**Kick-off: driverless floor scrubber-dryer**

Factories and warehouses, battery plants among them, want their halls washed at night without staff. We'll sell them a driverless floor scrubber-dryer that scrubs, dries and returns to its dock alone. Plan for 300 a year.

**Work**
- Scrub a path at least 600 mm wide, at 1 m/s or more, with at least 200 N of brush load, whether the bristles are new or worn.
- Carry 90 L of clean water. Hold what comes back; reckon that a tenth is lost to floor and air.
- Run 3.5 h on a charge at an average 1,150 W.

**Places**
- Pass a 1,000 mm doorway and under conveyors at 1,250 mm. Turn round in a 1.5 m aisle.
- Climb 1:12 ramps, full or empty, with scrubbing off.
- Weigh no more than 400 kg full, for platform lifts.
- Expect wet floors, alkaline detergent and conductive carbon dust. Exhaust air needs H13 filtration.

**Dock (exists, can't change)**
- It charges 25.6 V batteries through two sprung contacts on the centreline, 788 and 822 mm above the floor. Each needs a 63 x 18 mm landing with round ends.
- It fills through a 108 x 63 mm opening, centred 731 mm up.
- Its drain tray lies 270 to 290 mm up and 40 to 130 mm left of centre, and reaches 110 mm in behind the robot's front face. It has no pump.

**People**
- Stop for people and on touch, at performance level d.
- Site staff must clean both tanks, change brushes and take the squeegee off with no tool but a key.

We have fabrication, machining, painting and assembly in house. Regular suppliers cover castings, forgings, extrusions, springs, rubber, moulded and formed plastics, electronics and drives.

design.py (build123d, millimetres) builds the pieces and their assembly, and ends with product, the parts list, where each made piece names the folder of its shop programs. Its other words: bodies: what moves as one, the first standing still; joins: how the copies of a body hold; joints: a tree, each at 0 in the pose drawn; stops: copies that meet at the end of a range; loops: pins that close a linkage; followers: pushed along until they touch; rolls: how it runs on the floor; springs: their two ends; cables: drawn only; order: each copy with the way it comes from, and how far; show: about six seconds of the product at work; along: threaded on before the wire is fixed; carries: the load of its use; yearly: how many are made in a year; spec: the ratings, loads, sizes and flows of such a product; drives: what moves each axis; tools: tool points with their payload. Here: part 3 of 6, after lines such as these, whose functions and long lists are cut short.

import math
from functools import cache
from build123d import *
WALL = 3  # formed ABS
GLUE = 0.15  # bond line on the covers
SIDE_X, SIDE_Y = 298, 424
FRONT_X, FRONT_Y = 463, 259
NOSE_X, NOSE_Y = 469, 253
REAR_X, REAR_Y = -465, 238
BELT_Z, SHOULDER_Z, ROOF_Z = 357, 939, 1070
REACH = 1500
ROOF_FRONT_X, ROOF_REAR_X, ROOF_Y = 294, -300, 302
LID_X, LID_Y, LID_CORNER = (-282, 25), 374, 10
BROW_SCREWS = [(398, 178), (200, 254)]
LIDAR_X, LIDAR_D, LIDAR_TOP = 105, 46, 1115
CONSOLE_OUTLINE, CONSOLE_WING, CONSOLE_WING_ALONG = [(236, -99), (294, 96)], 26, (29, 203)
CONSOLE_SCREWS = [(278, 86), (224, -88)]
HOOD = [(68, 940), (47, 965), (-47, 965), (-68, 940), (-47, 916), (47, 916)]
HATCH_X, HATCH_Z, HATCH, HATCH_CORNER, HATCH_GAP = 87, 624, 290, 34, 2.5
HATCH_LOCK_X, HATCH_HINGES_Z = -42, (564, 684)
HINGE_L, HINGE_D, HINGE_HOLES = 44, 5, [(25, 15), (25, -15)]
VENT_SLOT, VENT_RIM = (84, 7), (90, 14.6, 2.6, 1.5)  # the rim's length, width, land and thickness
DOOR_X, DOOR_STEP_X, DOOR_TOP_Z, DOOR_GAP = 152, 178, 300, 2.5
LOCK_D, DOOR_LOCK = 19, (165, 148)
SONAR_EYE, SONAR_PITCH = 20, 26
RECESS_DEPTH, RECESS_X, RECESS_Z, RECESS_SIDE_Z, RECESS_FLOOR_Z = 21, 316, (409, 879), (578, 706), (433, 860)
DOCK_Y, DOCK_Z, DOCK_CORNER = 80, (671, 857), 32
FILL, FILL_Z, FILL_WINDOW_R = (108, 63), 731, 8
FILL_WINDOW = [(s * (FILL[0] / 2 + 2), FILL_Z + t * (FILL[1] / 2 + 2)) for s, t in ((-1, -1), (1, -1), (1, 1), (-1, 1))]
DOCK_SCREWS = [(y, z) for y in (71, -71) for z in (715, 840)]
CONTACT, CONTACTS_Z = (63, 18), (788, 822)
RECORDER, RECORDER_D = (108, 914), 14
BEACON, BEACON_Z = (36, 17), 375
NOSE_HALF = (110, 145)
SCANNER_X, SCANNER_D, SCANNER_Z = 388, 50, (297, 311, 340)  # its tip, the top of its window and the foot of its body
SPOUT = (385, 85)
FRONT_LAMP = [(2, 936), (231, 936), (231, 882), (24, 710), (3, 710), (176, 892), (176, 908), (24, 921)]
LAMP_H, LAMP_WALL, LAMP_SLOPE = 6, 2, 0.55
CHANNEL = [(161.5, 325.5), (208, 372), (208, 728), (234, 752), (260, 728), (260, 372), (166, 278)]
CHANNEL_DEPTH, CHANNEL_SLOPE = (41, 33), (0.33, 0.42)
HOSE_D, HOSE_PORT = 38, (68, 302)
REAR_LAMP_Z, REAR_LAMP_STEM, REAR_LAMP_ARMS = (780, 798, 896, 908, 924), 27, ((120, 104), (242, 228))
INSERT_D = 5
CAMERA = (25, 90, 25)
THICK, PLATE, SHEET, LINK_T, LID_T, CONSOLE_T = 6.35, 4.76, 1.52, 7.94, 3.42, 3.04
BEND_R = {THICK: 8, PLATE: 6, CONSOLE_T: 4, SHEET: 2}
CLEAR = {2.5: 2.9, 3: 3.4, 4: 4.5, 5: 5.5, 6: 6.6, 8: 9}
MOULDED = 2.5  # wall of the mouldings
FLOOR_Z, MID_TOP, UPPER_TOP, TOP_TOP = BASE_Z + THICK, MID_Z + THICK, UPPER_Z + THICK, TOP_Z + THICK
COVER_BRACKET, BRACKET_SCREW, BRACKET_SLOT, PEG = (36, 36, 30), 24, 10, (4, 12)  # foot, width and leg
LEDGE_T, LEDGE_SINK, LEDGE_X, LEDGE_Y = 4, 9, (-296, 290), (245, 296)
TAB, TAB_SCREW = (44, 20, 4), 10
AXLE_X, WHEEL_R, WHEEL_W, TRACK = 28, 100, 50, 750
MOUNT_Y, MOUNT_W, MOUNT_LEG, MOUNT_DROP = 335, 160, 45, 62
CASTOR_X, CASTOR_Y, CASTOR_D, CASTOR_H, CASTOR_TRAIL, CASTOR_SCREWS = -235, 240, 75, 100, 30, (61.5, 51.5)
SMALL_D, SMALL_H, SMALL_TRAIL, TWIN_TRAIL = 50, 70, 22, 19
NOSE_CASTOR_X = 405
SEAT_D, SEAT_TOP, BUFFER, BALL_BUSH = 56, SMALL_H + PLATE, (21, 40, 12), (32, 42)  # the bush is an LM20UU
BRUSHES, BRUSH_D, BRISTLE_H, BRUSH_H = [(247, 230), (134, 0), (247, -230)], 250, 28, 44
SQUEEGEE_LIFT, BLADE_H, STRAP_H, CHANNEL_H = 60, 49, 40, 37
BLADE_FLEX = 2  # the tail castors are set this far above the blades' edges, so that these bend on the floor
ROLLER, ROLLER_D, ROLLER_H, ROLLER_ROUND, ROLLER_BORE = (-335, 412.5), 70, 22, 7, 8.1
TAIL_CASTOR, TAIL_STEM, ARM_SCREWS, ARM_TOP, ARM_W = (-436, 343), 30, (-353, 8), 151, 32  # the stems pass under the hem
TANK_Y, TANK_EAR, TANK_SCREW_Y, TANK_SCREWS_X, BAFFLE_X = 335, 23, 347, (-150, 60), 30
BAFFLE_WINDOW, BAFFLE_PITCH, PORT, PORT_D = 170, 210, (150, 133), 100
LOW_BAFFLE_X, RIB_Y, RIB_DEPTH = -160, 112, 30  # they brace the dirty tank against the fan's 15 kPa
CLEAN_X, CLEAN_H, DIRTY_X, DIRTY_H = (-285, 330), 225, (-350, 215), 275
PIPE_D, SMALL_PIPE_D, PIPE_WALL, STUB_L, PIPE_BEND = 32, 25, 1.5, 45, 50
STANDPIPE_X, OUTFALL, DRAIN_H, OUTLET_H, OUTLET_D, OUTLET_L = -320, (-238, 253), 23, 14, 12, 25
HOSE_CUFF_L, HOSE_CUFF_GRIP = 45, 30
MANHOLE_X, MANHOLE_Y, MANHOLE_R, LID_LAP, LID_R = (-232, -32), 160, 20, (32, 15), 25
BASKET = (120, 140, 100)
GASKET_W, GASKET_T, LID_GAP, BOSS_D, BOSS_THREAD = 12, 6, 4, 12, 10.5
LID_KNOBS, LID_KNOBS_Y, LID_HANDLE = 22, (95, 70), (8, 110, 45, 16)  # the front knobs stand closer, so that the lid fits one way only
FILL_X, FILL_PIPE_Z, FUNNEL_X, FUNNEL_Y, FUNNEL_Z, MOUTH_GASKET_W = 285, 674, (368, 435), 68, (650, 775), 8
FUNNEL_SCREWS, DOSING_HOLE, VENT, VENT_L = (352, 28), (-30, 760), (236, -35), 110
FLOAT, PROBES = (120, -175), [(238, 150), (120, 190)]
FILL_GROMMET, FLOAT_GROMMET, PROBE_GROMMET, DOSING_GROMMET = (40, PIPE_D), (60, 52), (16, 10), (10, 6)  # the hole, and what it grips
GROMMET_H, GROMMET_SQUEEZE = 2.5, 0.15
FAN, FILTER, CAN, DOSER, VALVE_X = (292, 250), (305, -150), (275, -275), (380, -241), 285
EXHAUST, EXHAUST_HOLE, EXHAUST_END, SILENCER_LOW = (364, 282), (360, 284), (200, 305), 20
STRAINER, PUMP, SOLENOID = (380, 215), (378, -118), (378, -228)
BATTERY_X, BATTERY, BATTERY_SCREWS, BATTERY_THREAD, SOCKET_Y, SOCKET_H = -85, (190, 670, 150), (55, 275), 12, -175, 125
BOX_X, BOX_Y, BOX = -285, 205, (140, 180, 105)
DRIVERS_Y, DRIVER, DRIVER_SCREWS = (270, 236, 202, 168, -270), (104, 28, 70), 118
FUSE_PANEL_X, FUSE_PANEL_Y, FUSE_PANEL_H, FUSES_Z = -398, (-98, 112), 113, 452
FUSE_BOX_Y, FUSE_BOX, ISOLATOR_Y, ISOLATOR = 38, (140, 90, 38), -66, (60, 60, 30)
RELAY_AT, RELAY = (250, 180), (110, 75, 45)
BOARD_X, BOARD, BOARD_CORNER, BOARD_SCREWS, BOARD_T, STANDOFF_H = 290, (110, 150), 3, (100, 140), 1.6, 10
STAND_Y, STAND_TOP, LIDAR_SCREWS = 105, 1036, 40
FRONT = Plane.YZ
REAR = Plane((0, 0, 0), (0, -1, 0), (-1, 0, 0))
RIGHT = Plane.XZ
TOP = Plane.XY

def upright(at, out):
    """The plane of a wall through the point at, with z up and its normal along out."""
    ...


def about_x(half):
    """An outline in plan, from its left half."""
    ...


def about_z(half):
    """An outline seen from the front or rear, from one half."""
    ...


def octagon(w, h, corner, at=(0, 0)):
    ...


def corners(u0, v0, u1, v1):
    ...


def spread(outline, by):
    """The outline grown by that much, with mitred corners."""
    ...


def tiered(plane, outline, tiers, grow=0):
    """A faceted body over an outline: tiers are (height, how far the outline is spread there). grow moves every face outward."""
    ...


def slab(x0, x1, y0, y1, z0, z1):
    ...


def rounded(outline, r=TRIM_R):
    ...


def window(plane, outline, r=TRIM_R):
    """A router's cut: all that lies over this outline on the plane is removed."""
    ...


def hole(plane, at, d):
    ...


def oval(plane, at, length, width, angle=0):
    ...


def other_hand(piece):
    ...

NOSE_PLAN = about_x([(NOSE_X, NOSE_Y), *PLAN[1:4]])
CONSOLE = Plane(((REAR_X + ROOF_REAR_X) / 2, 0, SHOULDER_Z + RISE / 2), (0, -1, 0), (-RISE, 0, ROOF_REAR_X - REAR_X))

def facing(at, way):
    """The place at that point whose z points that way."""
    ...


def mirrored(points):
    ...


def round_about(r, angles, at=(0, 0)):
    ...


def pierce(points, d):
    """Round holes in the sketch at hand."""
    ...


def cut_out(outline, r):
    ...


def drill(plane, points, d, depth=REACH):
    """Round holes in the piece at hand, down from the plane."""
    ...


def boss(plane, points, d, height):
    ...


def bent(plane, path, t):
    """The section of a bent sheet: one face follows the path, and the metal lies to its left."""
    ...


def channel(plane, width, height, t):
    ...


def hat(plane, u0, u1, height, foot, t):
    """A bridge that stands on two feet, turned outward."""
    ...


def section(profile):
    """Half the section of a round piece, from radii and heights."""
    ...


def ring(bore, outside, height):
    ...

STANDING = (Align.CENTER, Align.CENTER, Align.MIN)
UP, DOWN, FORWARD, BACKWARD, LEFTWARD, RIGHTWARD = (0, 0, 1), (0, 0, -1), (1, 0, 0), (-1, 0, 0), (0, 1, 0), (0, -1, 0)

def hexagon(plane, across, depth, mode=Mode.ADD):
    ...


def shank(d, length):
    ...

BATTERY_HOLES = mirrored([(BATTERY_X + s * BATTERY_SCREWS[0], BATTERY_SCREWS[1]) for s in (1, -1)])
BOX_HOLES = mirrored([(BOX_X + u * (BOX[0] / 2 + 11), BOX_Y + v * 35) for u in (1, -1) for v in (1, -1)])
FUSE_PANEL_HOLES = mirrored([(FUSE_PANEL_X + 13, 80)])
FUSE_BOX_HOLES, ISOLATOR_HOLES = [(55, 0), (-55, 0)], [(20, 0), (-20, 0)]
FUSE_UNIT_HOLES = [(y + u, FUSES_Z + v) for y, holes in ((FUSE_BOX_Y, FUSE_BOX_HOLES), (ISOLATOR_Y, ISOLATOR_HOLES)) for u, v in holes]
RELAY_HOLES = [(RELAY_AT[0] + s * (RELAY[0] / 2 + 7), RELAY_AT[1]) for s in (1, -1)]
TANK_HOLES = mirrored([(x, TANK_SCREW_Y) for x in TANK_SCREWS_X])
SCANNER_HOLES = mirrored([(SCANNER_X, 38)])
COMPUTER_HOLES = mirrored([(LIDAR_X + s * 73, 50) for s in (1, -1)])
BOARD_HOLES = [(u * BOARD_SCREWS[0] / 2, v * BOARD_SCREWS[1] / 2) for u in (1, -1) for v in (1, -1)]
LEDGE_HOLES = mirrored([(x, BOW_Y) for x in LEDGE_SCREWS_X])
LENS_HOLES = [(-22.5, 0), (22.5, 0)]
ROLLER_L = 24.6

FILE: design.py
def make_roller():
    r = ROLLER_D / 2
    with BuildPart() as roller:
        with BuildSketch(Plane.XZ) as profile:
            add(rounded([(ROLLER_BORE / 2, 0), (9, 0), (9, ROLLER_L - ROLLER_H), (r, ROLLER_L - ROLLER_H), (r, ROLLER_L), (ROLLER_BORE / 2, ROLLER_L)], 0))
            fillet(profile.vertices().group_by(Axis.X)[-1], ROLLER_ROUND)
        revolve(axis=Axis.Z)
    return roller.part


# ---------------------------------------------------------------- tanks and pipes
SEAM_R = BEND_R[SHEET] + SHEET
DIRTY_TOP, CLEAN_TOP = UPPER_TOP + DIRTY_H, MID_TOP + CLEAN_H
LID_HOLES = mirrored([(MANHOLE_X[0] - LID_KNOBS, LID_KNOBS_Y[0]), (MANHOLE_X[1] + LID_KNOBS, LID_KNOBS_Y[1])])
MANHOLE = corners(MANHOLE_X[0], -MANHOLE_Y, MANHOLE_X[1], MANHOLE_Y)
MANHOLE_LID = corners(MANHOLE_X[0] - LID_LAP[0], -MANHOLE_Y - LID_LAP[1], MANHOLE_X[1] + LID_LAP[0], MANHOLE_Y + LID_LAP[1])
DIRTY_DRAIN = (STANDPIPE_X, HOSE_PORT[0])


def tank_trough(span, height):
    """Floor, rear and front of a tank, with ears for its screws."""
    with BuildPart() as trough:
        extrude(channel(RIGHT.shift_origin((sum(span) / 2, 0, 0)), span[1] - span[0], height, SHEET), amount=TANK_Y, both=True)
        fillet(trough.edges().filter_by(Axis.X).group_by(Axis.Z)[-1], SEAM_R)
        for x, y in TANK_HOLES:
            extrude(window(TOP, corners(x - 20, math.copysign(TANK_Y - 10, y), x + 20, math.copysign(TANK_Y + TANK_EAR, y)), 5), amount=SHEET)
        drill(TOP.offset(SHEET), TANK_HOLES, CLEAR[4])
    return trough.part


def tank_hood(span, height):
    """Top and sides of a tank; it stands between the trough's walls."""
    with BuildPart() as hood:
        extrude(channel(Plane((span[0] + SHEET, 0, height), RIGHTWARD, FORWARD), 2 * TANK_Y, height - SHEET, SHEET), amount=span[1] - span[0] - 2 * SHEET)
        fillet(hood.edges().filter_by(Axis.Y).group_by(Axis.Z)[0], BEND_R[SHEET])
    return hood.part


def tank_baffle(height):
    """An arm and a brush pass through its windows."""
    with BuildPart() as baffle:
        with BuildSketch(FRONT):
            add(rounded(octagon(2 * (TANK_Y - SHEET) - 1, height - 2 * SHEET, 40, (0, height / 2)), 0))
            for y in (-BAFFLE_PITCH, 0, BAFFLE_PITCH):
                cut_out(corners(y - BAFFLE_WINDOW / 2, 40, y + BAFFLE_WINDOW / 2, height - 50), 30)
        extrude(amount=SHEET)
    return baffle.part


def make_clean_trough():
    with BuildPart() as trough:
        add(tank_trough(CLEAN_X, CLEAN_H))
        drill(FRONT.offset(CLEAN_X[1]), [(STRAINER[1], OUTLET_H)], OUTLET_D + 0.2, SHEET)
    return trough.part


def make_clean_hood():
    with BuildPart() as hood:
        add(tank_hood(CLEAN_X, CLEAN_H))
        drill(TOP.offset(CLEAN_H), [(FILL_X, 0)], FILL_GROMMET[0])
        drill(TOP.offset(CLEAN_H), PROBES[:1], PROBE_GROMMET[0])
        drill(TOP.offset(CLEAN_H), [VENT], OUTLET_D + 0.2)
        drill(RIGHT.offset(TANK_Y), [PORT], PORT_D)
    return hood.part


def make_clean_baffle():
    return tank_baffle(CLEAN_H)


def make_dirty_trough():
    with BuildPart() as trough:
        add(tank_trough(DIRTY_X, DIRTY_H))
        drill(TOP.offset(SHEET), [(STANDPIPE_X, 0), DIRTY_DRAIN], PIPE_D + 0.2)
        drill(FRONT.offset(DIRTY_X[1]), [(SPOUT[1], DRAIN_H)], PIPE_D + 0.2, SHEET)
    return trough.part


def make_dirty_hood():
    with BuildPart() as hood:
        add(tank_hood(DIRTY_X, DIRTY_H))
        extrude(window(TOP.offset(DIRTY_H), MANHOLE, MANHOLE_R), amount=-SHEET, mode=Mode.SUBTRACT)
        drill(TOP.offset(DIRTY_H), LID_HOLES, BOSS_D + 0.2)
        drill(TOP.offset(DIRTY_H), [FLOAT], FLOAT_GROMMET[0])
        drill(TOP.offset(DIRTY_H), PROBES[1:], PROBE_GROMMET[0])
    return hood.part


def make_dirty_baffle():
    return tank_baffle(DIRTY_H)


def make_low_baffle():
    """Stands under the manhole: the basket hangs in its notch, and its ears bear the lid when the fan sucks."""
    y, top, ear = TANK_Y - SHEET - 0.5, DIRTY_H - SHEET, DIRTY_H + LID_GAP - 0.5
    inner, outer = BASKET[1] / 2 + 15, MANHOLE_Y - 10
    with BuildPart() as baffle:
        with BuildSketch(FRONT):
            add(rounded(about_z([(y - 40, SHEET), (y, SHEET + 40), (y, top - 40), (y - 40, top), (outer, top), (outer, ear), (inner, ear), (inner, 150)]), 1.5))
            pierce([(u, 60) for u in (-220, -110, 0, 110, 220)], 60)
        extrude(amount=SHEET)
    return baffle.part


def make_tank_rib():
    """Its back lies on an end wall, at x = 0."""
    top = DIRTY_H - SHEET
    with BuildPart() as rib:
        with BuildSketch(RIGHT):
            Polygon((5, SHEET), (RIB_DEPTH, SHEET), (RIB_DEPTH, top), (0, top), (0, SHEET + 5), align=None)
        extrude(amount=SHEET / 2, both=True)
    return rib.part


def make_lid_boss():
    """Blind, so that no air passes the knob; its collar stops the lid."""
    r = BOSS_D / 2
    with BuildPart() as nut:
        revolve(section([(0, -12), (r - 0.5, -12), (r, -11.5), (r, 0), (r + 2, 0), (r + 2, LID_GAP - 0.5), (r + 1.5, LID_GAP), (0, LID_GAP)]), Axis.Z)
        drill(TOP.offset(LID_GAP), [(0, 0)], 6, BOSS_THREAD)
    return nut.part


def make_tank_lid():
    with BuildPart() as lid:
        with BuildSketch():
            add(rounded(MANHOLE_LID, LID_R))
            pierce(LID_HOLES, CLEAR[6] + 1)
        extrude(amount=LID_T)
    return lid.part


HANDLE_PATH = [(0, s * LID_HANDLE[1] / 2, z) for s, z in ((1, 0), (1, LID_HANDLE[2]), (-1, LID_HANDLE[2]), (-1, 0))]


def make_lid_handle():
    d, _, _, bend = LID_HANDLE
    with BuildPart() as handle:
        with BuildLine() as centre:
            FilletPolyline(*HANDLE_PATH, radius=bend)
        with BuildSketch(Plane(HANDLE_PATH[0])):
            Circle(d / 2)
        sweep(path=centre.line)
    return handle.part


PORT_THREAD, PORT_NECK = 110, (3, 17)


def make_port_neck():
    """Behind each hatch, for cleaning the clean tank."""
    with BuildPart() as neck:
        revolve(section([(PORT_D / 2, 0), (PORT_THREAD / 2 - 2, 0), (PORT_THREAD / 2 - 2, PORT_NECK[0]), (PORT_THREAD / 2, PORT_NECK[0]), (PORT_THREAD / 2, PORT_NECK[1]), (PORT_D / 2, PORT_NECK[1])]), Axis.Z)
    return neck.part


def make_port_cap():
    r, (low, seat) = PORT_THREAD / 2, PORT_NECK
    with BuildPart() as cap:
        revolve(section([(r, low + 1), (r + 5, low + 1), (r + 5, seat + 3), (r + 3, seat + 5), (0, seat + 5), (0, seat), (r, seat)]), Axis.Z)
        drill(TOP.offset(seat + 5), round_about(r + 9, range(0, 360, 30)), 12)  # grip
    return cap.part


def make_lid_gasket():
    """Closed-cell foam, drawn free: the lid squeezes it by a third."""
    with BuildPart() as gasket:
        with BuildSketch():
            add(rounded(spread(MANHOLE, GASKET_W), MANHOLE_R + GASKET_W))
            cut_out(MANHOLE, MANHOLE_R)
        extrude(amount=GASKET_T)
    return gasket.part


def make_basket():
    """Hangs from the lid, under the suction pipe's outfall; its rear wall is low."""
    length, width, depth = BASKET
    with BuildPart() as basket:
        extrude(channel(FRONT, width, depth, SHEET), amount=length / 2 - SEAM_R - 1, both=True)
        extrude(bent(RIGHT, [(-length / 2, 50), (-length / 2, 0), (length / 2, 0), (length / 2, 80)], SHEET), amount=width / 2 - SEAM_R - 1, both=True)
        for y in range(-48, 49, 12):
            extrude(oval(TOP, (0, y), length - 36, 5), amount=SHEET, mode=Mode.SUBTRACT)
    return basket.part


def pipe(d, path, bend):
    with BuildPart() as tube:
        with BuildLine() as centre:
            FilletPolyline(*path, radius=bend) if len(path) > 2 else Line(*path)
        with BuildSketch(Plane(path[0], z_dir=Vector(path[1]) - Vector(path[0]))):
            Circle(d / 2)
            Circle(d / 2 - PIPE_WALL, mode=Mode.SUBTRACT)
        sweep(path=centre.line)
    return tube.part


SUCTION_PATH = [(0, 0, -STUB_L + SHEET), (0, 0, OUTFALL[1]), (OUTFALL[0] - STANDPIPE_X, 0, OUTFALL[1])]
FILL_PATH = [(FUNNEL_X[0] + 2 - FILL_X, 0, 0), (0, 0, 0), (0, 0, CLEAN_TOP - 25 - FILL_PIPE_Z)]
SPOUT_PATH = [(VALVE_X + 20 - SPOUT[0], 0, 0), (0, 0, 0), (0, 0, 341 - UPPER_TOP - DRAIN_H)]


def make_suction_pipe():
    return pipe(PIPE_D, SUCTION_PATH, PIPE_BEND)


def make_fill_pipe():
    return pipe(PIPE_D, FILL_PATH, PIPE_BEND)


def make_spout():
    return pipe(SMALL_PIPE_D, SPOUT_PATH, PIPE_BEND)


def make_hose_stub():
    return ring(PIPE_D - 2 * PIPE_WALL, PIPE_D, STUB_L)


def make_outlet_stub():
    return ring(OUTLET_D - 2 * PIPE_WALL, OUTLET_D, OUTLET_L)


def make_vent_pipe():
    """Lets the air out of the clean tank; it ends above the fill opening's sill."""
    return ring(OUTLET_D - 2 * PIPE_WALL, OUTLET_D, VENT_L)


def make_funnel():
    """Floor, back and top of the box that catches the dock's jet. It is shut but for the fill opening, so that too much water runs out of the body."""
    (x0, x1), (z0, z1) = FUNNEL_X, FUNNEL_Z
    with BuildPart() as funnel:
        extrude(bent(RIGHT, [(x1 - SHEET, z1), (x0, z1), (x0, z0), (x1 - SHEET, z0)], SHEET), amount=FUNNEL_Y - SHEET, both=True)
        fillet(funnel.edges().filter_by(Axis.Z).group_by(Axis.X)[-1], BEND_R[SHEET])
        drill(FRONT.offset(x0 + SHEET), [(0, FILL_PIPE_Z)], PIPE_D + 0.2)
        drill(FRONT.offset(x0 + SHEET), [DOSING_HOLE], DOSING_GROMMET[0])
    return funnel.part


def make_funnel_mouth():
    """The box's front and cheeks."""
    (x0, x1), low = FUNNEL_X, UPPER_TOP + SHEET
    with BuildPart() as mouth:
        extrude(channel(Plane((x1, 0, low), LEFTWARD, UP), 2 * FUNNEL_Y, x1 - x0 + 2, SHEET), amount=FUNNEL_Z[1] + 2 - low)
        extrude(window(FRONT.offset(x1), FILL_WINDOW, FILL_WINDOW_R), amount=-SHEET, mode=Mode.SUBTRACT)
    return mouth.part


def make_mouth_gasket():
    """Closed-cell foam on the front frame's back, drawn free: the funnel squeezes it by a third."""
    with BuildPart() as gasket:
        with BuildSketch():
            add(rounded(spread(FILL_WINDOW, MOUTH_GASKET_W), FILL_WINDOW_R + MOUTH_GASKET_W))
            cut_out(FILL_WINDOW, FILL_WINDOW_R)
        extrude(amount=GASKET_T)
    return gasket.part


def make_funnel_stand():
    with BuildPart() as stand:
        with BuildSketch():
            add(rounded(about_x([(FUNNEL_X[1] + 2, FUNNEL_Y + 2), (FUNNEL_X[0] - 4, FUNNEL_Y + 2), (FUNNEL_SCREWS[0] - 10, FUNNEL_SCREWS[1] + 10)]), 3))
            pierce(mirrored([FUNNEL_SCREWS]), CLEAR[4])
        extrude(amount=SHEET)
    return stand.part


def make_can_holder():
    with BuildPart() as holder:
        extrude(channel(FRONT, 106, 70, SHEET), amount=48, both=True)
        extrude(channel(RIGHT, 106, 70, SHEET), amount=48, both=True)
        drill(TOP.offset(SHEET), mirrored([(0, 30)]), CLEAR[4])
    return holder.part


# ---------------------------------------------------------------- bought units: they stand on z = 0
def feet(length, width, t, holes, d):
    with BuildSketch() as foot:
        RectangleRounded(length, width, 4)
        pierce(holes, CLEAR[d])
    extrude(foot.sketch, amount=t)


def block(length, width, z0, z1, r=4):
    extrude(window(TOP.offset(z0), corners(-length / 2, -width / 2, length / 2, width / 2), r), amount=z1 - z0)


def make_detergent_can():
    with BuildPart() as can:
        block(102, 102, 0, 220, 14)
        fillet(can.faces().filter_by(Axis.Z).edges(), 6)
        boss(TOP.offset(220), [(0, 0)], 45, 22)
        extrude(oval(TOP, (0, 0), 80, 16, 90), amount=7, mode=Mode.SUBTRACT)
    return can.part


def make_dosing_pump():
    with BuildPart() as pump:
        feet(36, 76, 3, mirrored([(0, 32)]), 4)
        block(36, 44, 0, 45)
        boss(TOP.offset(45), [(0, 0)], 34, 40)
    return pump.part


def make_drain_valve():
    """Ball valve with two sockets and a motor head."""
    with BuildPart() as valve:
        feet(40, 92, 3, mirrored([(0, 39)]), 4)
        boss(FRONT.offset(-47), [(0, DRAIN_H)], 44, 87)
        block(30, 30, 0, 55)
        block(66, 56, 55, 110, 8)
        drill(FRONT.offset(DIRTY_X[1] - SHEET + STUB_L - VALVE_X), [(0, DRAIN_H)], PIPE_D)
        drill(FRONT.offset(40), [(0, DRAIN_H)], SMALL_PIPE_D + 0.1, 20)
        drill(FRONT.offset(40), [(0, DRAIN_H)], 20)
    return valve.part


AIR_Z = 175


def make_suction_fan():
    with BuildPart() as fan:
        feet(60, 176, 4, mirrored([(0, 80)]), 4)
        revolve(section([(0, 0), (52, 0), (52, 70), (70, 76), (70, 136), (62, 144), (24, 150), (24, AIR_Z + 16), (18, AIR_Z + 22), (0, AIR_Z + 22)]), Axis.Z)
        boss(RIGHT, [(0, AIR_Z)], PIPE_D, 55)  # inlet
        x, y = EXHAUST[0] - FAN[0], EXHAUST[1] - FAN[1]
        boss(FRONT, [(y, 106)], 40, x)
        boss(TOP.offset(130), [(x, y)], 46, -85)  # silencer
        boss(TOP.offset(SILENCER_LOW), [(x, y)], PIPE_D, 30)  # outlet
    return fan.part


FILTER_H, FILTER_IN, FLOAT_OUT = 282, (-35, FLOAT[1] - FILTER[1]), 21
AIR_OUT = DIRTY_H + GROMMET_H + FLOAT_OUT


def make_dust_module():
    with BuildPart() as module:
        feet(146, 50, 3, [(65, 0), (-65, 0)], 4)
        block(110, 140, 0, FILTER_H, 12)
        extrude(window(FRONT.offset(55), corners(-56, 51, 56, 207), 8), amount=3)  # the cartridge's door
        boss(FRONT.offset(58), [(-42, 129), (42, 129)], 16, 8)  # its turn locks
        boss(TOP.offset(FILTER_H), [FILTER_IN], 38, 36)  # inlet elbow
        boss(REAR.offset(-FILTER_IN[0]), [(-FILTER_IN[1], AIR_OUT)], PIPE_D, 45)
        boss(Plane((0, 70, 0), BACKWARD, LEFTWARD), [(FILTER[0] - FAN[0], AIR_Z)], PIPE_D, 22)
    return module.part


def make_float_valve():
    """Ball in a cage under an elbow."""
    with BuildPart() as valve:
        revolve(section([(0, 40), (16, 40), (20, 36), (20, 3), (30, 3), (30, 0), (26, 0), (26, -68), (24, -70), (0, -70)]), Axis.Z)
        boss(FRONT, [(0, FLOAT_OUT)], PIPE_D, 32)
        drill(TOP.offset(-8), [(0, 0)], 44, 58)
        for plane in (FRONT, RIGHT):
            extrude(oval(plane, (0, -38), 48, 18, 90), amount=30, both=True, mode=Mode.SUBTRACT)
        with Locations((0, 0, -47)):
            Sphere(20.5)
    return valve.part


def make_level_probe():
    with BuildPart() as probe:
        revolve(section([(0, 12), (6, 12), (6, 3), (12, 3), (12, 0), (5, 0), (5, -199), (4, -200), (0, -200)]), Axis.Z)
    return probe.part


def make_grommet(hole_d, grips):
    """Drawn with its free bore."""
    r = hole_d / 2
    bore = r - (r - grips / 2) / (1 - GROMMET_SQUEEZE)
    with BuildPart() as grommet:
        revolve(section([(bore, GROMMET_H), (r + 4, GROMMET_H), (r + 4, 0), (r, 0), (r, -SHEET), (r + 0.7, -SHEET), (r - 1, -5), (bore, -5)]), Axis.Z)
    return grommet.part


def make_hose_cuff():
    """A hose's soft end, with its thumbscrew clip; z = 0 is its mouth."""
    r = PIPE_D / 2
    with BuildPart() as cuff:
        revolve(section([(r, 0), (r + 3, 0), (r + 3, 6), (r + 4, 6), (r + 4, 18), (r + 3, 18), (r + 3, HOSE_CUFF_L), (r - 2, HOSE_CUFF_L), (r, HOSE_CUFF_GRIP + 1)]), Axis.Z)
        boss(FRONT.offset(-11), [(r + 7, 12)], 9, 22)
        add(slab(-24, -10, r + 5.5, r + 8.5, 5, 19))  # the screw's thumb piece
    return cuff.part


def make_cable_bush(hole_d, t):
    r = hole_d / 2
    with BuildPart() as bush:
        revolve(section([(r - 2.5, 1), (r - 1.5, 2), (r + 3, 2), (r + 3, 0), (r, 0), (r, -t), (r + 0.7, -t), (r - 1, -t - 2.5), (r - 2.5, -t - 2.5)]), Axis.Z)
    return bush.part


def make_strainer():
    """Stop cock and bowl strainer."""
    with BuildPart() as strainer:
        feet(30, 76, 3, mirrored([(0, 32)]), 4)
        boss(TOP, [(0, 0)], 44, 85)
        boss(FRONT.offset(-40), [(0, OUTLET_H)], 22, 30)
        drill(FRONT.offset(CLEAN_X[1] - SHEET + OUTLET_L - STRAINER[0]), [(0, OUTLET_H)], OUTLET_D)
        boss(TOP.offset(85), [(-12, 0)], 12, 12)
        add(slab(4, 12, -20, 20, 85, 97))
    return strainer.part


def make_water_pump():
    with BuildPart() as pump:
        feet(60, 138, 3, mirrored([(0, 62)]), 4)
        boss(RIGHT.offset(-10), [(0, 30)], 56, 60)
        add(slab(-30, 30, 10, 50, 0, 64))
        boss(TOP.offset(64), [(-16, 30), (16, 30)], 12, 12)
    return pump.part


def make_water_valve():
    with BuildPart() as valve:
        feet(30, 76, 3, mirrored([(0, 32)]), 4)
        block(32, 36, 0, 75)
        boss(TOP.offset(75), [(0, 10)], 12, 12)
        boss(TOP.offset(75), [(x, -10) for x in (-10, 0, 10)], 8, 12)
    return valve.part


def make_battery():
    length, width, height = BATTERY
    with BuildPart() as battery:
        block(length, width, 0, height, 6)
        drill(TOP.offset(BATTERY_THREAD), [(x - BATTERY_X, y) for x, y in BATTERY_HOLES], 8)
        boss(REAR.offset(length / 2), [(-SOCKET_Y, SOCKET_H)], 40, 14)  # power socket
        boss(FRONT.offset(length / 2), [(SOCKET_Y, SOCKET_H)], 30, 14)  # charging socket
        extrude(TOP.offset(95) * (rounded(corners(-60, -width / 2 - 42, 60, 20 - width / 2), 15) - rounded(corners(-50, -width / 2 - 32, 50, 0), 6)).face(), amount=16)  # handle
    return battery.part


def make_motor_driver():
    length, width, height = DRIVER
    with BuildPart() as driver:
        feet(DRIVER_SCREWS + 12, width, 3, [(s * DRIVER_SCREWS / 2, 0) for s in (1, -1)], 4)
        block(length, width, 0, height - 10, 2)
        block(length - 20, width - 12, 0, height, 1)  # plugs
    return driver.part


def make_converter():
    with BuildPart() as converter:
        feet(DRIVER_SCREWS + 12, 34, 3, [(s * DRIVER_SCREWS / 2, 0) for s in (1, -1)], 4)
        block(100, 34, 0, 50, 3)
    return converter.part


def make_contactor():
    with BuildPart() as contactor:
        feet(30, 78, 3, mirrored([(0, 34)]), 4)
        boss(TOP, [(0, 0)], 54, 56)
        boss(TOP.offset(56), mirrored([(0, 13)]), 8, 14)
    return contactor.part


def make_fuse_holder():
    with BuildPart() as holder:
        feet(28, 78, 3, mirrored([(0, 34)]), 4)
        block(28, 54, 0, 28)
        boss(TOP.offset(28), mirrored([(0, 15)]), 8, 12)
    return holder.part


def make_fuse_box():
    length, width, height = FUSE_BOX
    with BuildPart() as box:
        block(length, width, 0, height)
        drill(TOP.offset(8), FUSE_BOX_HOLES, 4)
    return box.part

def make_isolator():
    length, width, height = ISOLATOR
    with BuildPart() as isolator:
        block(length, width, 0, height)
        drill(TOP.offset(8), ISOLATOR_HOLES, 4)
        drill(TOP.offset(height), [(0, 0)], 12.1, 15)
    return isolator.part


def make_isolator_knob():
    """Switched on."""
    with BuildPart() as knob:
        revolve(section([(0, -14.8), (6, -14.8), (6, 0.2), (23, 0.2), (22, 8), (0, 8)]), Axis.Z)
        extrude(oval(TOP.offset(8), (0, 0), 42, 12, 90), amount=16)
    return knob.part


def make_safety_relay():
    length, width, height = RELAY
    with BuildPart() as relay:
        feet(length + 26, 30, 3, [(x - RELAY_AT[0], 0) for x, _ in RELAY_HOLES], 4)
        block(length, width, 0, height, 2)
    return relay.part


def make_computer():
    with BuildPart() as computer:
        feet(160, 130, 3, [(x - LIDAR_X, y) for x, y in COMPUTER_HOLES], 4)
        block(130, 170, 0, 48)
        for x in range(-60, 61, 12):
            add(slab(x - 1.5, x + 1.5, -80, 80, 48, 60))
    return computer.part


def make_safety_scanner():
    """Hangs through the mid deck, with its window in the slot that runs round the front."""
    r, (tip, window_top, body) = SCANNER_D / 2, (z - MID_TOP for z in SCANNER_Z)
    with BuildPart() as scanner:
        feet(66, 92, 3, mirrored([(0, SCANNER_HOLES[0][1])]), 4)
        block(56, 56, body, 0)
        revolve(section([(0, body), (r, body), (r, window_top), (r - 3, tip), (0, tip)]), Axis.Z)
    return scanner.part


def make_depth_camera():
    """Its back lies on z = 0."""
    depth, width, height = CAMERA
    with BuildPart() as camera:
        extrude(oval(TOP, (0, 0), width, height), amount=depth)
        drill(TOP.offset(depth), [(x, 0) for x in (-29, -8, 8, 29)], 9, 0.6)
        drill(TOP.offset(5), LENS_HOLES, 3)
    return camera.part


# ---------------------------------------------------------------- electrics
def make_electrics_cover():
    length, width, height = BOX
    with BuildPart() as cover:
        extrude(hat(RIGHT, -length / 2, length / 2, height, 20, SHEET), amount=width / 2 - SEAM_R - 1, both=True)
        extrude(channel(Plane((0, 0, height), RIGHTWARD, FORWARD), width, height - 1, SHEET), amount=length / 2 - SEAM_R - 1, both=True)
        extrude(oval(TOP.offset(height), (0, 0), 156, 70, 90), amount=-SHEET, mode=Mode.SUBTRACT)  # cable way
        drill(TOP.offset(SHEET), [(x - BOX_X, y - BOX_Y) for x, y in BOX_HOLES[:4]], CLEAR[5])
    return cover.part


def make_fuse_panel():
    """Holds the fuses and the isolator right behind the service panel."""
    with BuildPart() as panel:
        extrude(bent(RIGHT.offset(-FUSE_PANEL_Y[1]), [(FUSE_PANEL_X, FUSE_PANEL_H), (FUSE_PANEL_X, 0), (FUSE_PANEL_X + 22, 0)], SHEET), amount=FUSE_PANEL_Y[1] - FUSE_PANEL_Y[0])
        drill(TOP.offset(SHEET), FUSE_PANEL_HOLES, CLEAR[4])
        drill(FRONT.offset(FUSE_PANEL_X + SHEET), [(y, z - MID_TOP) for y, z in FUSE_UNIT_HOLES], CLEAR[4])
    return panel.part


def make_control_board():
    with BuildPart() as board:
        with BuildSketch():
            RectangleRounded(*BOARD, BOARD_CORNER)
            pierce(BOARD_HOLES, 3.2)
        extrude(amount=BOARD_T)
    return board.part


# ---------------------------------------------------------------- what holds the covers
def make_cover_bracket():
    """Its leg is bonded flat on the cover; the slot lets the cover move along its wall, to even the seams."""
    foot, width, leg = COVER_BRACKET
    with BuildPart() as bracket:
        extrude(bent(RIGHT, [(GLUE, leg), (GLUE, 0), (foot, 0)], SHEET), amount=width / 2, both=True)
        extrude(oval(TOP, (BRACKET_SCREW, 0), BRACKET_SLOT, CLEAR[4], 90), amount=SHEET, mode=Mode.SUBTRACT)
    return bracket.part


def make_screw_tab():
    """Bonded behind one cover, it reaches under the next; the screw stands at the origin."""
    length, width, thickness = TAB
    with BuildPart() as tab:
        with BuildSketch():
            add(rounded(corners(-TAB_SCREW, -width / 2, length - TAB_SCREW, width / 2), 3))
            pierce([(0, 0)], INSERT_D)
        extrude(amount=-thickness)
    return tab.part


def make_roof_ledge():
    (x0, x1), (y0, y1) = LEDGE_X, LEDGE_Y
    with BuildPart() as ledge:
        with BuildSketch():
            add(rounded(corners(x0, -y1, x1, y1), 6))
            cut_out(corners(LID_X[0] + 12, -y0, LID_X[1] - 12, y0), 15)
            cut_out(about_x([(45, 115), (180, 238), (x1 - 22, 238)]), 15)
            pierce(LEDGE_HOLES + mirrored(BROW_SCREWS[1:]), CLEAR[4])
        extrude(amount=LEDGE_T)
        with Locations(*[(x, y, LEDGE_T) for x, y in LEDGE_HOLES]):
            CounterSinkHole(CLEAR[4] / 2, LEDGE_SINK / 2, counter_sink_angle=90)
    return ledge.part


KNUCKLE_IN, LEAF_W, LEAF_T = 1, (20, 29), 1.5
LEAF_BACK = KNUCKLE_IN - WALL - GLUE
FLAPS_OPEN = (102, 152)  # hatch and door


def hinge_leaf(side, width, knuckles):
    """The pin runs along y; z points out of the cover, whose face lies KNUCKLE_IN above the pin."""
    back = LEAF_BACK
    with BuildPart() as leaf:
        add(slab(*sorted((side * 2.8, side * width)), -HINGE_L / 2, HINGE_L / 2, back - LEAF_T, back))
        for y0, y1 in knuckles:
            boss(RIGHT.offset(-y1), [(0, 0)], HINGE_D, y1 - y0)
            extrude(window(RIGHT.offset(-y1), [(0, 0), (0, -2.5), (side * 2, back - LEAF_T), (side * 4, back - LEAF_T), (side * 4, back), (side * 2.4, -0.7)], 0), amount=y1 - y0)
    return leaf.part


def make_fixed_leaf():
    with BuildPart() as leaf:
        add(hinge_leaf(-1, LEAF_W[0], [(-HINGE_L / 2, -10.1), (10.1, HINGE_L / 2)]))
        boss(RIGHT.offset(-11), [(0, 0)], 2.5, 22)
    return leaf.part


def make_moving_leaf():
    with BuildPart() as leaf:
        add(hinge_leaf(1, LEAF_W[1], [(-10, 10)]))
        drill(TOP, HINGE_HOLES, 2.5)
        drill(RIGHT.offset(11), [(0, 0)], 2.56)
    return leaf.part


KEEPER_T, CAM_L = 13, 35
LOCK_GRIP = WALL + KEEPER_T + 0.7
KEEPER_X = NOSE_X - LOCK_GRIP + 0.1


def make_lock_barrel():
    with BuildPart() as barrel:
        revolve(section([(6.55, 2.5), (10.5, 2.5), (11.5, 1.5), (11.5, 0), (LOCK_D / 2, 0), (LOCK_D / 2, -16), (6.55, -16)]), Axis.Z)
    return barrel.part


def make_lock_plug():
    """Locked, with the cam along +x."""
    with BuildPart() as plug:
        revolve(section([(0, 2.5), (6.5, 2.5), (6.5, -LOCK_GRIP), (0, -LOCK_GRIP)]), Axis.Z)
        add(slab(-1.1, 1.1, -3.9, 3.9, -12, 3), mode=Mode.SUBTRACT)
        extrude(oval(TOP.offset(-LOCK_GRIP), (CAM_L / 2 - 4, 0), CAM_L + 8, 16), amount=-2)
        hexagon(TOP.offset(-LOCK_GRIP - 2), 8, -3.5)
    return plug.part


def make_hatch_keeper():
    """Bonded behind the side panel: the hatch shuts on its face, and the cam turns behind it."""
    edge = HATCH_LOCK_X - HATCH_X + HATCH / 2
    with BuildPart() as keeper:
        with BuildSketch(TOP.offset(-WALL - GLUE)):
            add(rounded(corners(edge - 7, -32, edge + 32, 32), 4))
            cut_out(corners(-10, -16, edge + 1, 16), 4)
        extrude(amount=-KEEPER_T)
    return keeper.part


# ---------------------------------------------------------------- fittings that show
def make_sonar():
    with BuildPart() as sonar:
        extrude(oval(TOP, (0, 0), SONAR_PITCH + 26, 26, 90), amount=6)
        boss(TOP.offset(8), mirrored([(0, SONAR_PITCH / 2)]), SONAR_EYE - 0.4, -20)
        drill(TOP.offset(8), mirrored([(0, SONAR_PITCH / 2)]), SONAR_EYE - 5, 1)
    return sonar.part


BEZEL_H = 7


def bezel_bore():
    with BuildPart() as bore:
        extrude(oval(TOP, (0, 0), SONAR_PITCH + 26.8, 26.8, 90), amount=BEZEL_H, taper=1.5)
    return bore.part


def make_sonar_bezel():
    with BuildPart() as bezel:
        extrude(oval(TOP, (0, 0), SONAR_PITCH + 34, 34, 90), amount=BEZEL_H, taper=12)
        add(bezel_bore(), mode=Mode.SUBTRACT)
    return bezel.part


def make_vent_rim():
    length, width, land, thickness = VENT_RIM
    with BuildPart() as rim:
        with BuildSketch():
            SlotOverall(length, width)
            SlotOverall(length - 2 * land, width - 2 * land, mode=Mode.SUBTRACT)
        extrude(amount=thickness)
    return rim.part


def lamp_body(plane, outline, grow):
    return tiered(plane, outline, [(-4, 4 * LAMP_SLOPE), (LAMP_H, -LAMP_H * LAMP_SLOPE)], grow)


FRONT_GATE = (176, 184, 2)


def front_lamp_body(grow):
    return lamp_body(TOP, FRONT_LAMP, grow)


def make_right_front_lamp():
    """Its back lies on z = 0; x runs forward along the corner, y up."""
    with BuildPart() as lamp:
        add(front_lamp_body(0) & slab(-REACH, REACH, 0, REACH, 0, LAMP_H))
        add(slab(*FRONT_GATE[:2], FRONT_LAMP[0][1] - 1.5, FRONT_LAMP[0][1], 0, FRONT_GATE[2]))  # the gate's land
        add(front_lamp_body(-LAMP_WALL), mode=Mode.SUBTRACT)
    return lamp.part


def make_left_front_lamp():
    with BuildPart() as lamp:
        add(make_right_front_lamp().mirror(Plane.YZ))
    return lamp.part


GATE = (4, 1)
TAIL_FOLD = math.degrees(math.atan2(-REAR_X - SIDE_X, SIDE_Y - REAR_Y)) / 2


def tail_edge():
    """The body's rear edge, as the rear lamps lie on it: it runs along y, and z points away from it."""
    return Solid.extrude(RIGHT * rounded([(0, 0), *round_about(300, (180 + TAIL_FOLD, 270, -TAIL_FOLD))], 0), (0, REACH, 0))


def rear_lamp_body(grow):
    tip, stem, low, high, top = REAR_LAMP_Z
    halves = []
    for side, (long, short) in zip((-1, 1), REAR_LAMP_ARMS):
        outline = [(-15, tip - 10), (REAR_LAMP_STEM, stem), (REAR_LAMP_STEM, low), (short, high), (long, top), (-15, top)]
        half = lamp_body(TOP.rotated((0, side * TAIL_FOLD, 0)), [(side * u, z) for u, z in outline], grow)
        halves.append(half & slab(*sorted((0, side * REACH)), 0, REACH, -REACH, REACH))
    return halves[0] + halves[1]


def make_right_rear_lamp():
    with BuildPart() as lamp:
        add(rear_lamp_body(0))
        add(slab(-GATE[0] / 2, GATE[0] / 2, REAR_LAMP_Z[-1] - 1, REAR_LAMP_Z[-1], -2, GATE[1]))  # the gate's land
        add([tail_edge(), rear_lamp_body(-LAMP_WALL)], mode=Mode.SUBTRACT)
    return lamp.part


def make_left_rear_lamp():
    with BuildPart() as lamp:
        add(make_right_rear_lamp().mirror(Plane.YZ))
    return lamp.part


def make_led_strip():
    with BuildPart() as strip:
        Box(100, 8, 0.6, align=STANDING)
        with GridLocations(16, 0, 6, 1):
            Box(5, 5, 2, align=STANDING)
    return strip.part


EDGE_Z, EDGE_OUT = (66, 80), 23.5


def safety_edge(x0, y0, y1):
    low, high = EDGE_Z
    with BuildPart() as edge:
        add(tiered(TOP, NOSE_PLAN, [(low, EDGE_OUT - 3), (low + 3, EDGE_OUT), (low + 7, EDGE_OUT), (high, 6)]) & slab(x0, REACH, y0, y1, 0, REACH))
        add(tiered(TOP, NOSE_PLAN, [(0, 0), (100, 0)]), mode=Mode.SUBTRACT)
    return edge.part


def make_right_safety_edge():
    return safety_edge(DOOR_X + 6, -REACH, -NOSE_HALF[0] - 5)


def make_left_safety_edge():
    return other_hand(make_right_safety_edge())


def make_nose_safety_edge():
    return safety_edge(0, -NOSE_HALF[0], NOSE_HALF[0])


def make_lidar():
    r = LIDAR_D / 2
    with BuildPart() as lidar:
        feet(50, 2 * LIDAR_SCREWS + 12, 3, mirrored([(0, LIDAR_SCREWS)]), 4)
        block(54, 54, 0, 32)
        top = LIDAR_TOP - STAND_TOP
        revolve(section([(0, 0), (r, 0), (r, top - 27), (r - 0.7, top - 26), (r - 2, top - 2), (r - 4, top), (0, top)]), Axis.Z)
    return lidar.part


HOOD_Z = HOOD[0][1]


def hood_body(grow):
    return tiered(TOP, HOOD, [(-45, 1.2), (1.5, 0), (7, -4)], grow)


def under_hood():
    """The body's front and the roof's slope, as the hood lies on them."""
    outline = [(0, 0), (SHOULDER_Z, 0), (ROOF_Z, ROOF_FRONT_X - FRONT_X), (0, ROOF_FRONT_X - FRONT_X)]
    return Solid.extrude(window(FRONT.offset(-200), outline, 0), (400, 0, 0))


def hood_dish(grow):
    return tiered(TOP, HOOD, [(4, -11), (8, -7)], grow)


def hood_hollow():
    return hood_body(-MOULDED) - hood_dish(2)


def make_camera_hood():
    """z = 0 lies on the body's front, with y up. The camera is bonded behind the window."""
    with BuildPart() as hood:
        add(hood_body(0))
        add([hood_dish(0), hood_hollow(), under_hood()], mode=Mode.SUBTRACT)
        extrude(oval(TOP.offset(4), (0, HOOD_Z), CAMERA[1] - 5, CAMERA[2] + 0.5), amount=2, taper=8)  # rim
        extrude(oval(TOP, (0, HOOD_Z), CAMERA[1] - 12, CAMERA[2] - 6), amount=10, taper=-3, mode=Mode.SUBTRACT)
    return hood.part


def make_recorder():
    with BuildPart() as recorder:
        revolve(section([(0, 1), (4, 1), (5, 2), (8, 1.5), (8.5, 0), (RECORDER_D / 2 + 0.1, 0), (RECORDER_D / 2 + 0.1, -22), (0, -22)]), Axis.Z)
    return recorder.part


def make_beacon():
    """The infrared link to the dock; z = 0 is the cover's back."""
    with BuildPart() as beacon:
        block(BEACON[0] + 12, BEACON[1] + 4, -10, 0, 2)
        block(BEACON[0] - 1.2, BEACON[1] - 1.2, 0, WALL, 3.5)
    return beacon.part


DOCK_X, DOCK_H, DOCK_FLOOR, DOCK_NECK = FRONT_X - RECESS_DEPTH, 10, 5, 5


def dock_body(grow):
    z0, z1 = DOCK_Z
    outline = about_z([(DOCK_Y - DOCK_CORNER, z0), (DOCK_Y, z0 + DOCK_CORNER), (DOCK_Y, z1)])
    return tiered(TOP, outline, [(-4, 0.06), (DOCK_H - 2, -0.12), (DOCK_H, -2)], grow)


def dock_neck(wall):
    """The fill opening, or the neck round it."""
    with BuildPart() as neck:
        outline = corners(-FILL[0] / 2, FILL_Z - FILL[1] / 2, FILL[0] / 2, FILL_Z + FILL[1] / 2)
        extrude(window(TOP.offset(-DOCK_NECK), spread(outline, wall - 0.4), 6 + wall), amount=DOCK_NECK + DOCK_FLOOR, taper=-1.2)
    return neck.part


def dock_pocket(grow):
    z0, z1 = DOCK_Z
    return tiered(TOP, about_z([(46, z0 + 16), (60, z0 + 30), (60, z1 - 22), (50, z1 - 12)]), [(DOCK_FLOOR, 0), (DOCK_H + 1, 4)], grow)


def dock_hollow():
    return dock_body(-MOULDED) - dock_pocket(MOULDED)


def make_dock_block():
    """A shell that lies on the front recess at z = 0, with y up."""
    with BuildPart() as dock:
        add(dock_body(0) & slab(-REACH, REACH, 0, REACH, 0, DOCK_H))
        add([dock_pocket(0), dock_hollow()], mode=Mode.SUBTRACT)
        add(dock_neck(1.7))
        add(dock_neck(0), mode=Mode.SUBTRACT)
        for at in DOCK_SCREWS:
            extrude(hole(TOP, at, 5.8), amount=DOCK_H - MOULDED, taper=-1)
        drill(TOP.offset(DOCK_H - MOULDED), DOCK_SCREWS, 2.3)
        for at in CONTACT_HOLES:
            extrude(hole(TOP.offset(CONTACT_SEAT), at, 8.4), amount=DOCK_FLOOR - CONTACT_SEAT - 1, taper=-2)
        drill(TOP.offset(DOCK_H), CONTACT_HOLES, CLEAR[4])
        for z in CONTACTS_Z:
            extrude(window(TOP, corners(-11.5, z - 6, 11.5, z + 6), 3), amount=DOCK_H, taper=-2, mode=Mode.SUBTRACT)  # for the cable lug
    return dock.part


BAR_HOLES, BAR_THREAD, CONTACT_SEAT = [(20, 0), (-20, 0), (-5, 0)], 5.1, 1
TERMINAL_T, TERMINAL_REACH, TERMINAL_H = 2, 10, 14
CONTACT_HOLES = [(y, z) for z in CONTACTS_Z for y, _ in BAR_HOLES[:2]]


def make_charging_bar():
    with BuildPart() as bar:
        extrude(oval(TOP, (0, 0), *CONTACT), amount=LINK_T)
        drill(TOP.offset(BAR_THREAD), BAR_HOLES, 4)
    return bar.part


def make_cable_lug():
    with BuildPart() as lug:
        extrude(oval(TOP, (TERMINAL_REACH / 2, 0), TERMINAL_REACH + 9, 9), amount=TERMINAL_T)
        boss(TOP, [(TERMINAL_REACH, 0)], 6.5, TERMINAL_H)
        drill(TOP.offset(TERMINAL_T), [(0, 0)], 4.3)
    return lug.part


# ---------------------------------------------------------------- console: z = 0 is its face
SCREEN, HANDWHEEL_U, HANDWHEEL_D, KNOB_R, FILLER = (224, 140), -185, 100, 40, (200, -5)
STOP_BUTTON, START_BUTTON, KEY_SWITCH, SOCKETS = (146, 62), (146, 27), (208, 60), [(-150, -62), (150, -62)]
PANEL_HOLES = [STOP_BUTTON, START_BUTTON, KEY_SWITCH, *SOCKETS, (HANDWHEEL_U, 0)]
WHEEL_LOW, WHEEL_SEAT, WHEEL_TOP, WHEEL_SOCKET, WHEEL_BORE, KNOB_THREAD = 12, 20, 31, 10.1, 6.1, 9


def console_wing(side):
    """The console's edge is bent down over a rear corner of the roof, half a millimetre clear of the ridge."""
    corner, foot, top = (CONSOLE.offset(CONSOLE_T).to_local_coords(Vector(x, -side * y, z)) for x, y, z in ((-SIDE_X, SIDE_Y, SHOULDER_Z), (REAR_X, REAR_Y, SHOULDER_Z), (ROOF_REAR_X, ROOF_Y, ROOF_Z)))
    ridge, (start, end) = (top - foot).normalized(), CONSOLE_WING_ALONG
    across = Plane(foot + ridge * start, ridge.cross(Vector(UP)) * side, ridge * -side)
    down = across.to_local_coords(corner)
    tip = round_about(CONSOLE_WING, [math.degrees(math.atan2(down.Y, down.X))], (1, 0))[0]
    with BuildPart() as wing:
        extrude(bent(across, [(-10, 0), (1, 0), tip], CONSOLE_T), amount=end - start, dir=ridge)
        fillet([edge for edge in wing.edges() if abs(edge.length - CONSOLE_T) < 0.01 and across.to_local_coords(edge @ 0.5).X > 10], 5)
    return wing.part


def make_console():
    with BuildPart() as console:
        with BuildSketch():
            add(rounded(about_z(CONSOLE_OUTLINE), 4))
            cut_out(corners(5 - SCREEN[0] / 2, 5 - SCREEN[1] / 2, SCREEN[0] / 2 - 5, SCREEN[1] / 2 - 5), 3)
            pierce(PANEL_HOLES, 16.2)
            pierce([FILLER], 50.4)
            pierce([(s * u, v) for u, v in CONSOLE_SCREWS for s in (1, -1)], CLEAR[4])
        extrude(amount=-CONSOLE_T)
        for side in (1, -1):
            add(console_wing(side))
    return console.part


def make_screen():
    with BuildPart() as screen:
        block(*SCREEN, 0, 2, 3)
        block(SCREEN[0] - 11, SCREEN[1] - 11, -22, 0, 3)
    return screen.part


def panel_device(head, depth):
    """A device for a 16 mm hole, from the radii and heights of its head."""
    with BuildPart() as device:
        revolve(section([*head, (8, 0), (8, -10), (7, -10), (7, -depth), (0, -depth)]), Axis.Z)
    return device.part


def make_stop_button():
    return panel_device([(0, 0.5), (5.1, 0.5), (5.1, 7), (9, 7), (10, 5), (10, 0)], 28)


def make_stop_head():
    with BuildPart() as head:
        with BuildSketch(Plane.XZ) as profile:
            add(rounded([(0, 4.5), (5, 4.5), (5, 13), (14, 15), (14, 25), (0, 27)], 0))
            fillet(profile.vertices().group_by(Axis.X)[-1], 4)
        revolve(axis=Axis.Z)
    return head.part


def make_start_button():
    return panel_device([(0, 4), (6, 4), (6, 2), (8, 2), (9, 1), (9, 0)], 26)


def make_key_switch():
    with BuildPart() as switch:
        add(panel_device([(0, 6), (8, 6), (9.5, 4), (9.5, 0)], 28))
        add(slab(-1, 1, -4, 4, 5, 14))
        extrude(window(FRONT, about_z([(6, 11), (13, 32)]), 3), amount=1.2, both=True)  # key
    return switch.part


def make_socket():
    return panel_device([(0, 4), (9, 4), (10.5, 2.5), (10.5, 0)], 20)


def make_steering_encoder():
    return panel_device([(0, -12), (5.03, -12), (5.03, 4), (12, 4), (13, 3), (13, 0)], 30)


def make_steering_shaft():
    with BuildPart() as shaft:
        revolve(section([(0, -11.8), (5, -11.8), (5, WHEEL_SEAT), (3, WHEEL_SEAT), (3, WHEEL_TOP - 2), (0, WHEEL_TOP - 2)]), Axis.Z)
    return shaft.part


DISH_Z = WHEEL_TOP - 8


def make_handwheel():
    r = HANDWHEEL_D / 2
    with BuildPart() as wheel:
        with BuildSketch(Plane.XZ) as profile:
            bore = [(WHEEL_BORE / 2, WHEEL_SEAT), (WHEEL_SOCKET / 2, WHEEL_SEAT), (WHEEL_SOCKET / 2, WHEEL_LOW)]
            add(rounded([*bore, (14, WHEEL_LOW), (22, WHEEL_LOW + 4), (r, WHEEL_LOW + 4), (r, WHEEL_TOP), (r - 16, WHEEL_TOP), (r - 19, DISH_Z), (WHEEL_BORE / 2, DISH_Z)], 0))
            fillet(profile.vertices().group_by(Axis.X)[-1], 4)
        revolve(axis=Axis.Z)
        drill(TOP.offset(WHEEL_TOP), [(0, KNOB_R)], 5, KNOB_THREAD)
    return wheel.part


def make_ball_knob():
    with BuildPart() as knob:
        revolve(section([(0, 8), (4, 8), (4, 0), *shank(5, 7)]), Axis.Z)
        with Locations((0, 0, 13)):
            Sphere(8)
    return knob.part


def make_filler_neck():
    with BuildPart() as neck:
        revolve(section([(22, 17), (26, 17), (26, 3), (38, 3), (38, 0), (25, 0), (25, -16), (8, -26), (8, -44), (6, -44), (6, -25), (22, -15)]), Axis.Z)
    return neck.part


def make_filler_cap():
    with BuildPart() as cap:
        revolve(section([(0, 28), (30, 28), (34, 24), (35, 3), (26, 3), (26, 18), (0, 18)]), Axis.Z)
        extrude(oval(TOP.offset(3), (-36, 0), 20, 14), amount=5)  # tether lug
        drill(TOP.offset(18), [(0, 0)], 52)
    return cap.part


# ---------------------------------------------------------------- drain hose
CHANNEL_X, HOSE_Y, CUFF_Z, CLIP_AT = REAR_X + CHANNEL_DEPTH[0], CHANNEL[3][0], (615, 646), 634
HOSE_X, CUFF_D, COCK_AT, COCK_TOP = CHANNEL_X - 29, 44, 656, 690


def make_drain_hose():
    y, z = HOSE_PORT
    with BuildPart() as hose:
        with BuildLine() as centre:
            FilletPolyline((CHANNEL_X + 10, y, z), (HOSE_X, y, z), (HOSE_X, y + 40, z), radius=24)
            FilletPolyline((HOSE_X, y + 40, z), (HOSE_X, 164, z), (HOSE_X, HOSE_Y, 372), (HOSE_X, HOSE_Y, CUFF_Z[0]), radius=60)
        path = centre.wire()
        with BuildSketch(Plane(path @ 0, z_dir=path % 0)):
            Circle(HOSE_D / 2 - 2)
        sweep(path=path)
        ribs = [(64 + 8 * k) / path.length for k in range(int((path.length - 66) / 8) + 1)]
        add([Solid.make_cylinder(HOSE_D / 2, 4, Plane(path @ t - (path % t) * 2, z_dir=path % t)) for t in ribs])
        boss(TOP.offset(CUFF_Z[0]), [(HOSE_X, HOSE_Y)], CUFF_D, CUFF_Z[1] - CUFF_Z[0])  # soft cuff, which the clip grips
        boss(REAR.offset(-CHANNEL_X - 10), [(-y, z)], HOSE_D + 4, 12)  # collar in the port
        extrude(hole(REAR.offset(-CHANNEL_X - WALL - 0.2), (-y, z), HOSE_D + 5.4), amount=-6, taper=6)  # its barb
    return hose.part


def make_drain_cock():
    """Ball cock on the hose's end: the tank's water stands higher than this, so it is opened only over the drain."""
    r, top, stem = CUFF_D / 2, COCK_TOP - CUFF_Z[1], COCK_AT - CUFF_Z[1]
    with BuildPart() as cock:
        revolve(section([(0, 0), (r, 0), (r, top - 14), (r - 4, top - 14), (r - 4, top), (r - 7, top), (r - 7, top - 20), (0, top - 20)]), Axis.Z)
        with BuildSketch(TOP.offset(top - 14)):  # grip ribs
            with PolarLocations(r - 4, 10):
                Rectangle(6, 4)
        extrude(amount=12)
        boss(REAR, [(0, stem)], 16, r + 1)
        drill(REAR.offset(r + 1), [(0, stem)], 8.1, 10)
    return cock.part


def make_cock_lever():
    """Shut, it lies along the hose."""
    with BuildPart() as lever:
        boss(TOP.offset(0.2), [(0, 0)], 8, -10)
        extrude(window(TOP.offset(0.2), corners(-8, -12, 8, 26), 4), amount=5)
    return lever.part


def make_hose_clip():
    """z = 0 lies on the channel's floor; the hose runs along y."""
    centre = CHANNEL_X - HOSE_X
    with BuildPart() as clip:
        with BuildSketch(RIGHT):
            with Locations((0, centre)):
                Circle(CUFF_D / 2 + 3)
            Rectangle(24, 10, align=(Align.CENTER, Align.MIN))
            add(rounded(corners(-21, centre, 21, centre + 33), 3))
            pierce([(0, centre)], CUFF_D)
            cut_out([(-17, centre), (17, centre), (17, centre + 28), (19, centre + 34), (-19, centre + 34), (-17, centre + 28)], 0)
        extrude(amount=10, both=True)
        drill(TOP.offset(10), [(0, 0)], CLEAR[4])
        drill(TOP.offset(10), [(0, 0)], 9, 6.5)
    return clip.part


# ---------------------------------------------------------------- where the copies stand
def at_height(points, z, way=UP):
    return [facing((x, y, z), way) for x, y in points]


def within(frames, places):
    return [frame * place for frame in frames for place in places]


def lifted(places, by):
    return [place * Pos(0, 0, by) for place in places]


def on_fuse_panel(y, height=0):
    return upright((FUSE_PANEL_X, y), BACKWARD).location * Pos(0, FUSES_Z, height)


SIDES = (1, -1)  # left, right
WHEELS = [upright((AXLE_X, s * MOUNT_Y), (0, s, 0)).location * Pos(0, WHEEL_R) for s in SIDES]
CASTORS = at_height(mirrored([(CASTOR_X, CASTOR_Y)]), CASTOR_H)
TAIL_CASTORS = at_height(mirrored([TAIL_CASTOR]), SQUEEGEE_LIFT + BLADE_FLEX + SMALL_H)
NOSE_CASTOR = Pos(NOSE_CASTOR_X, 0, SMALL_H)
SPRING_SEAT = Pos(NOSE_CASTOR_X, 0, SEAT_TOP)
DISCS = at_height(BRUSHES, 0)
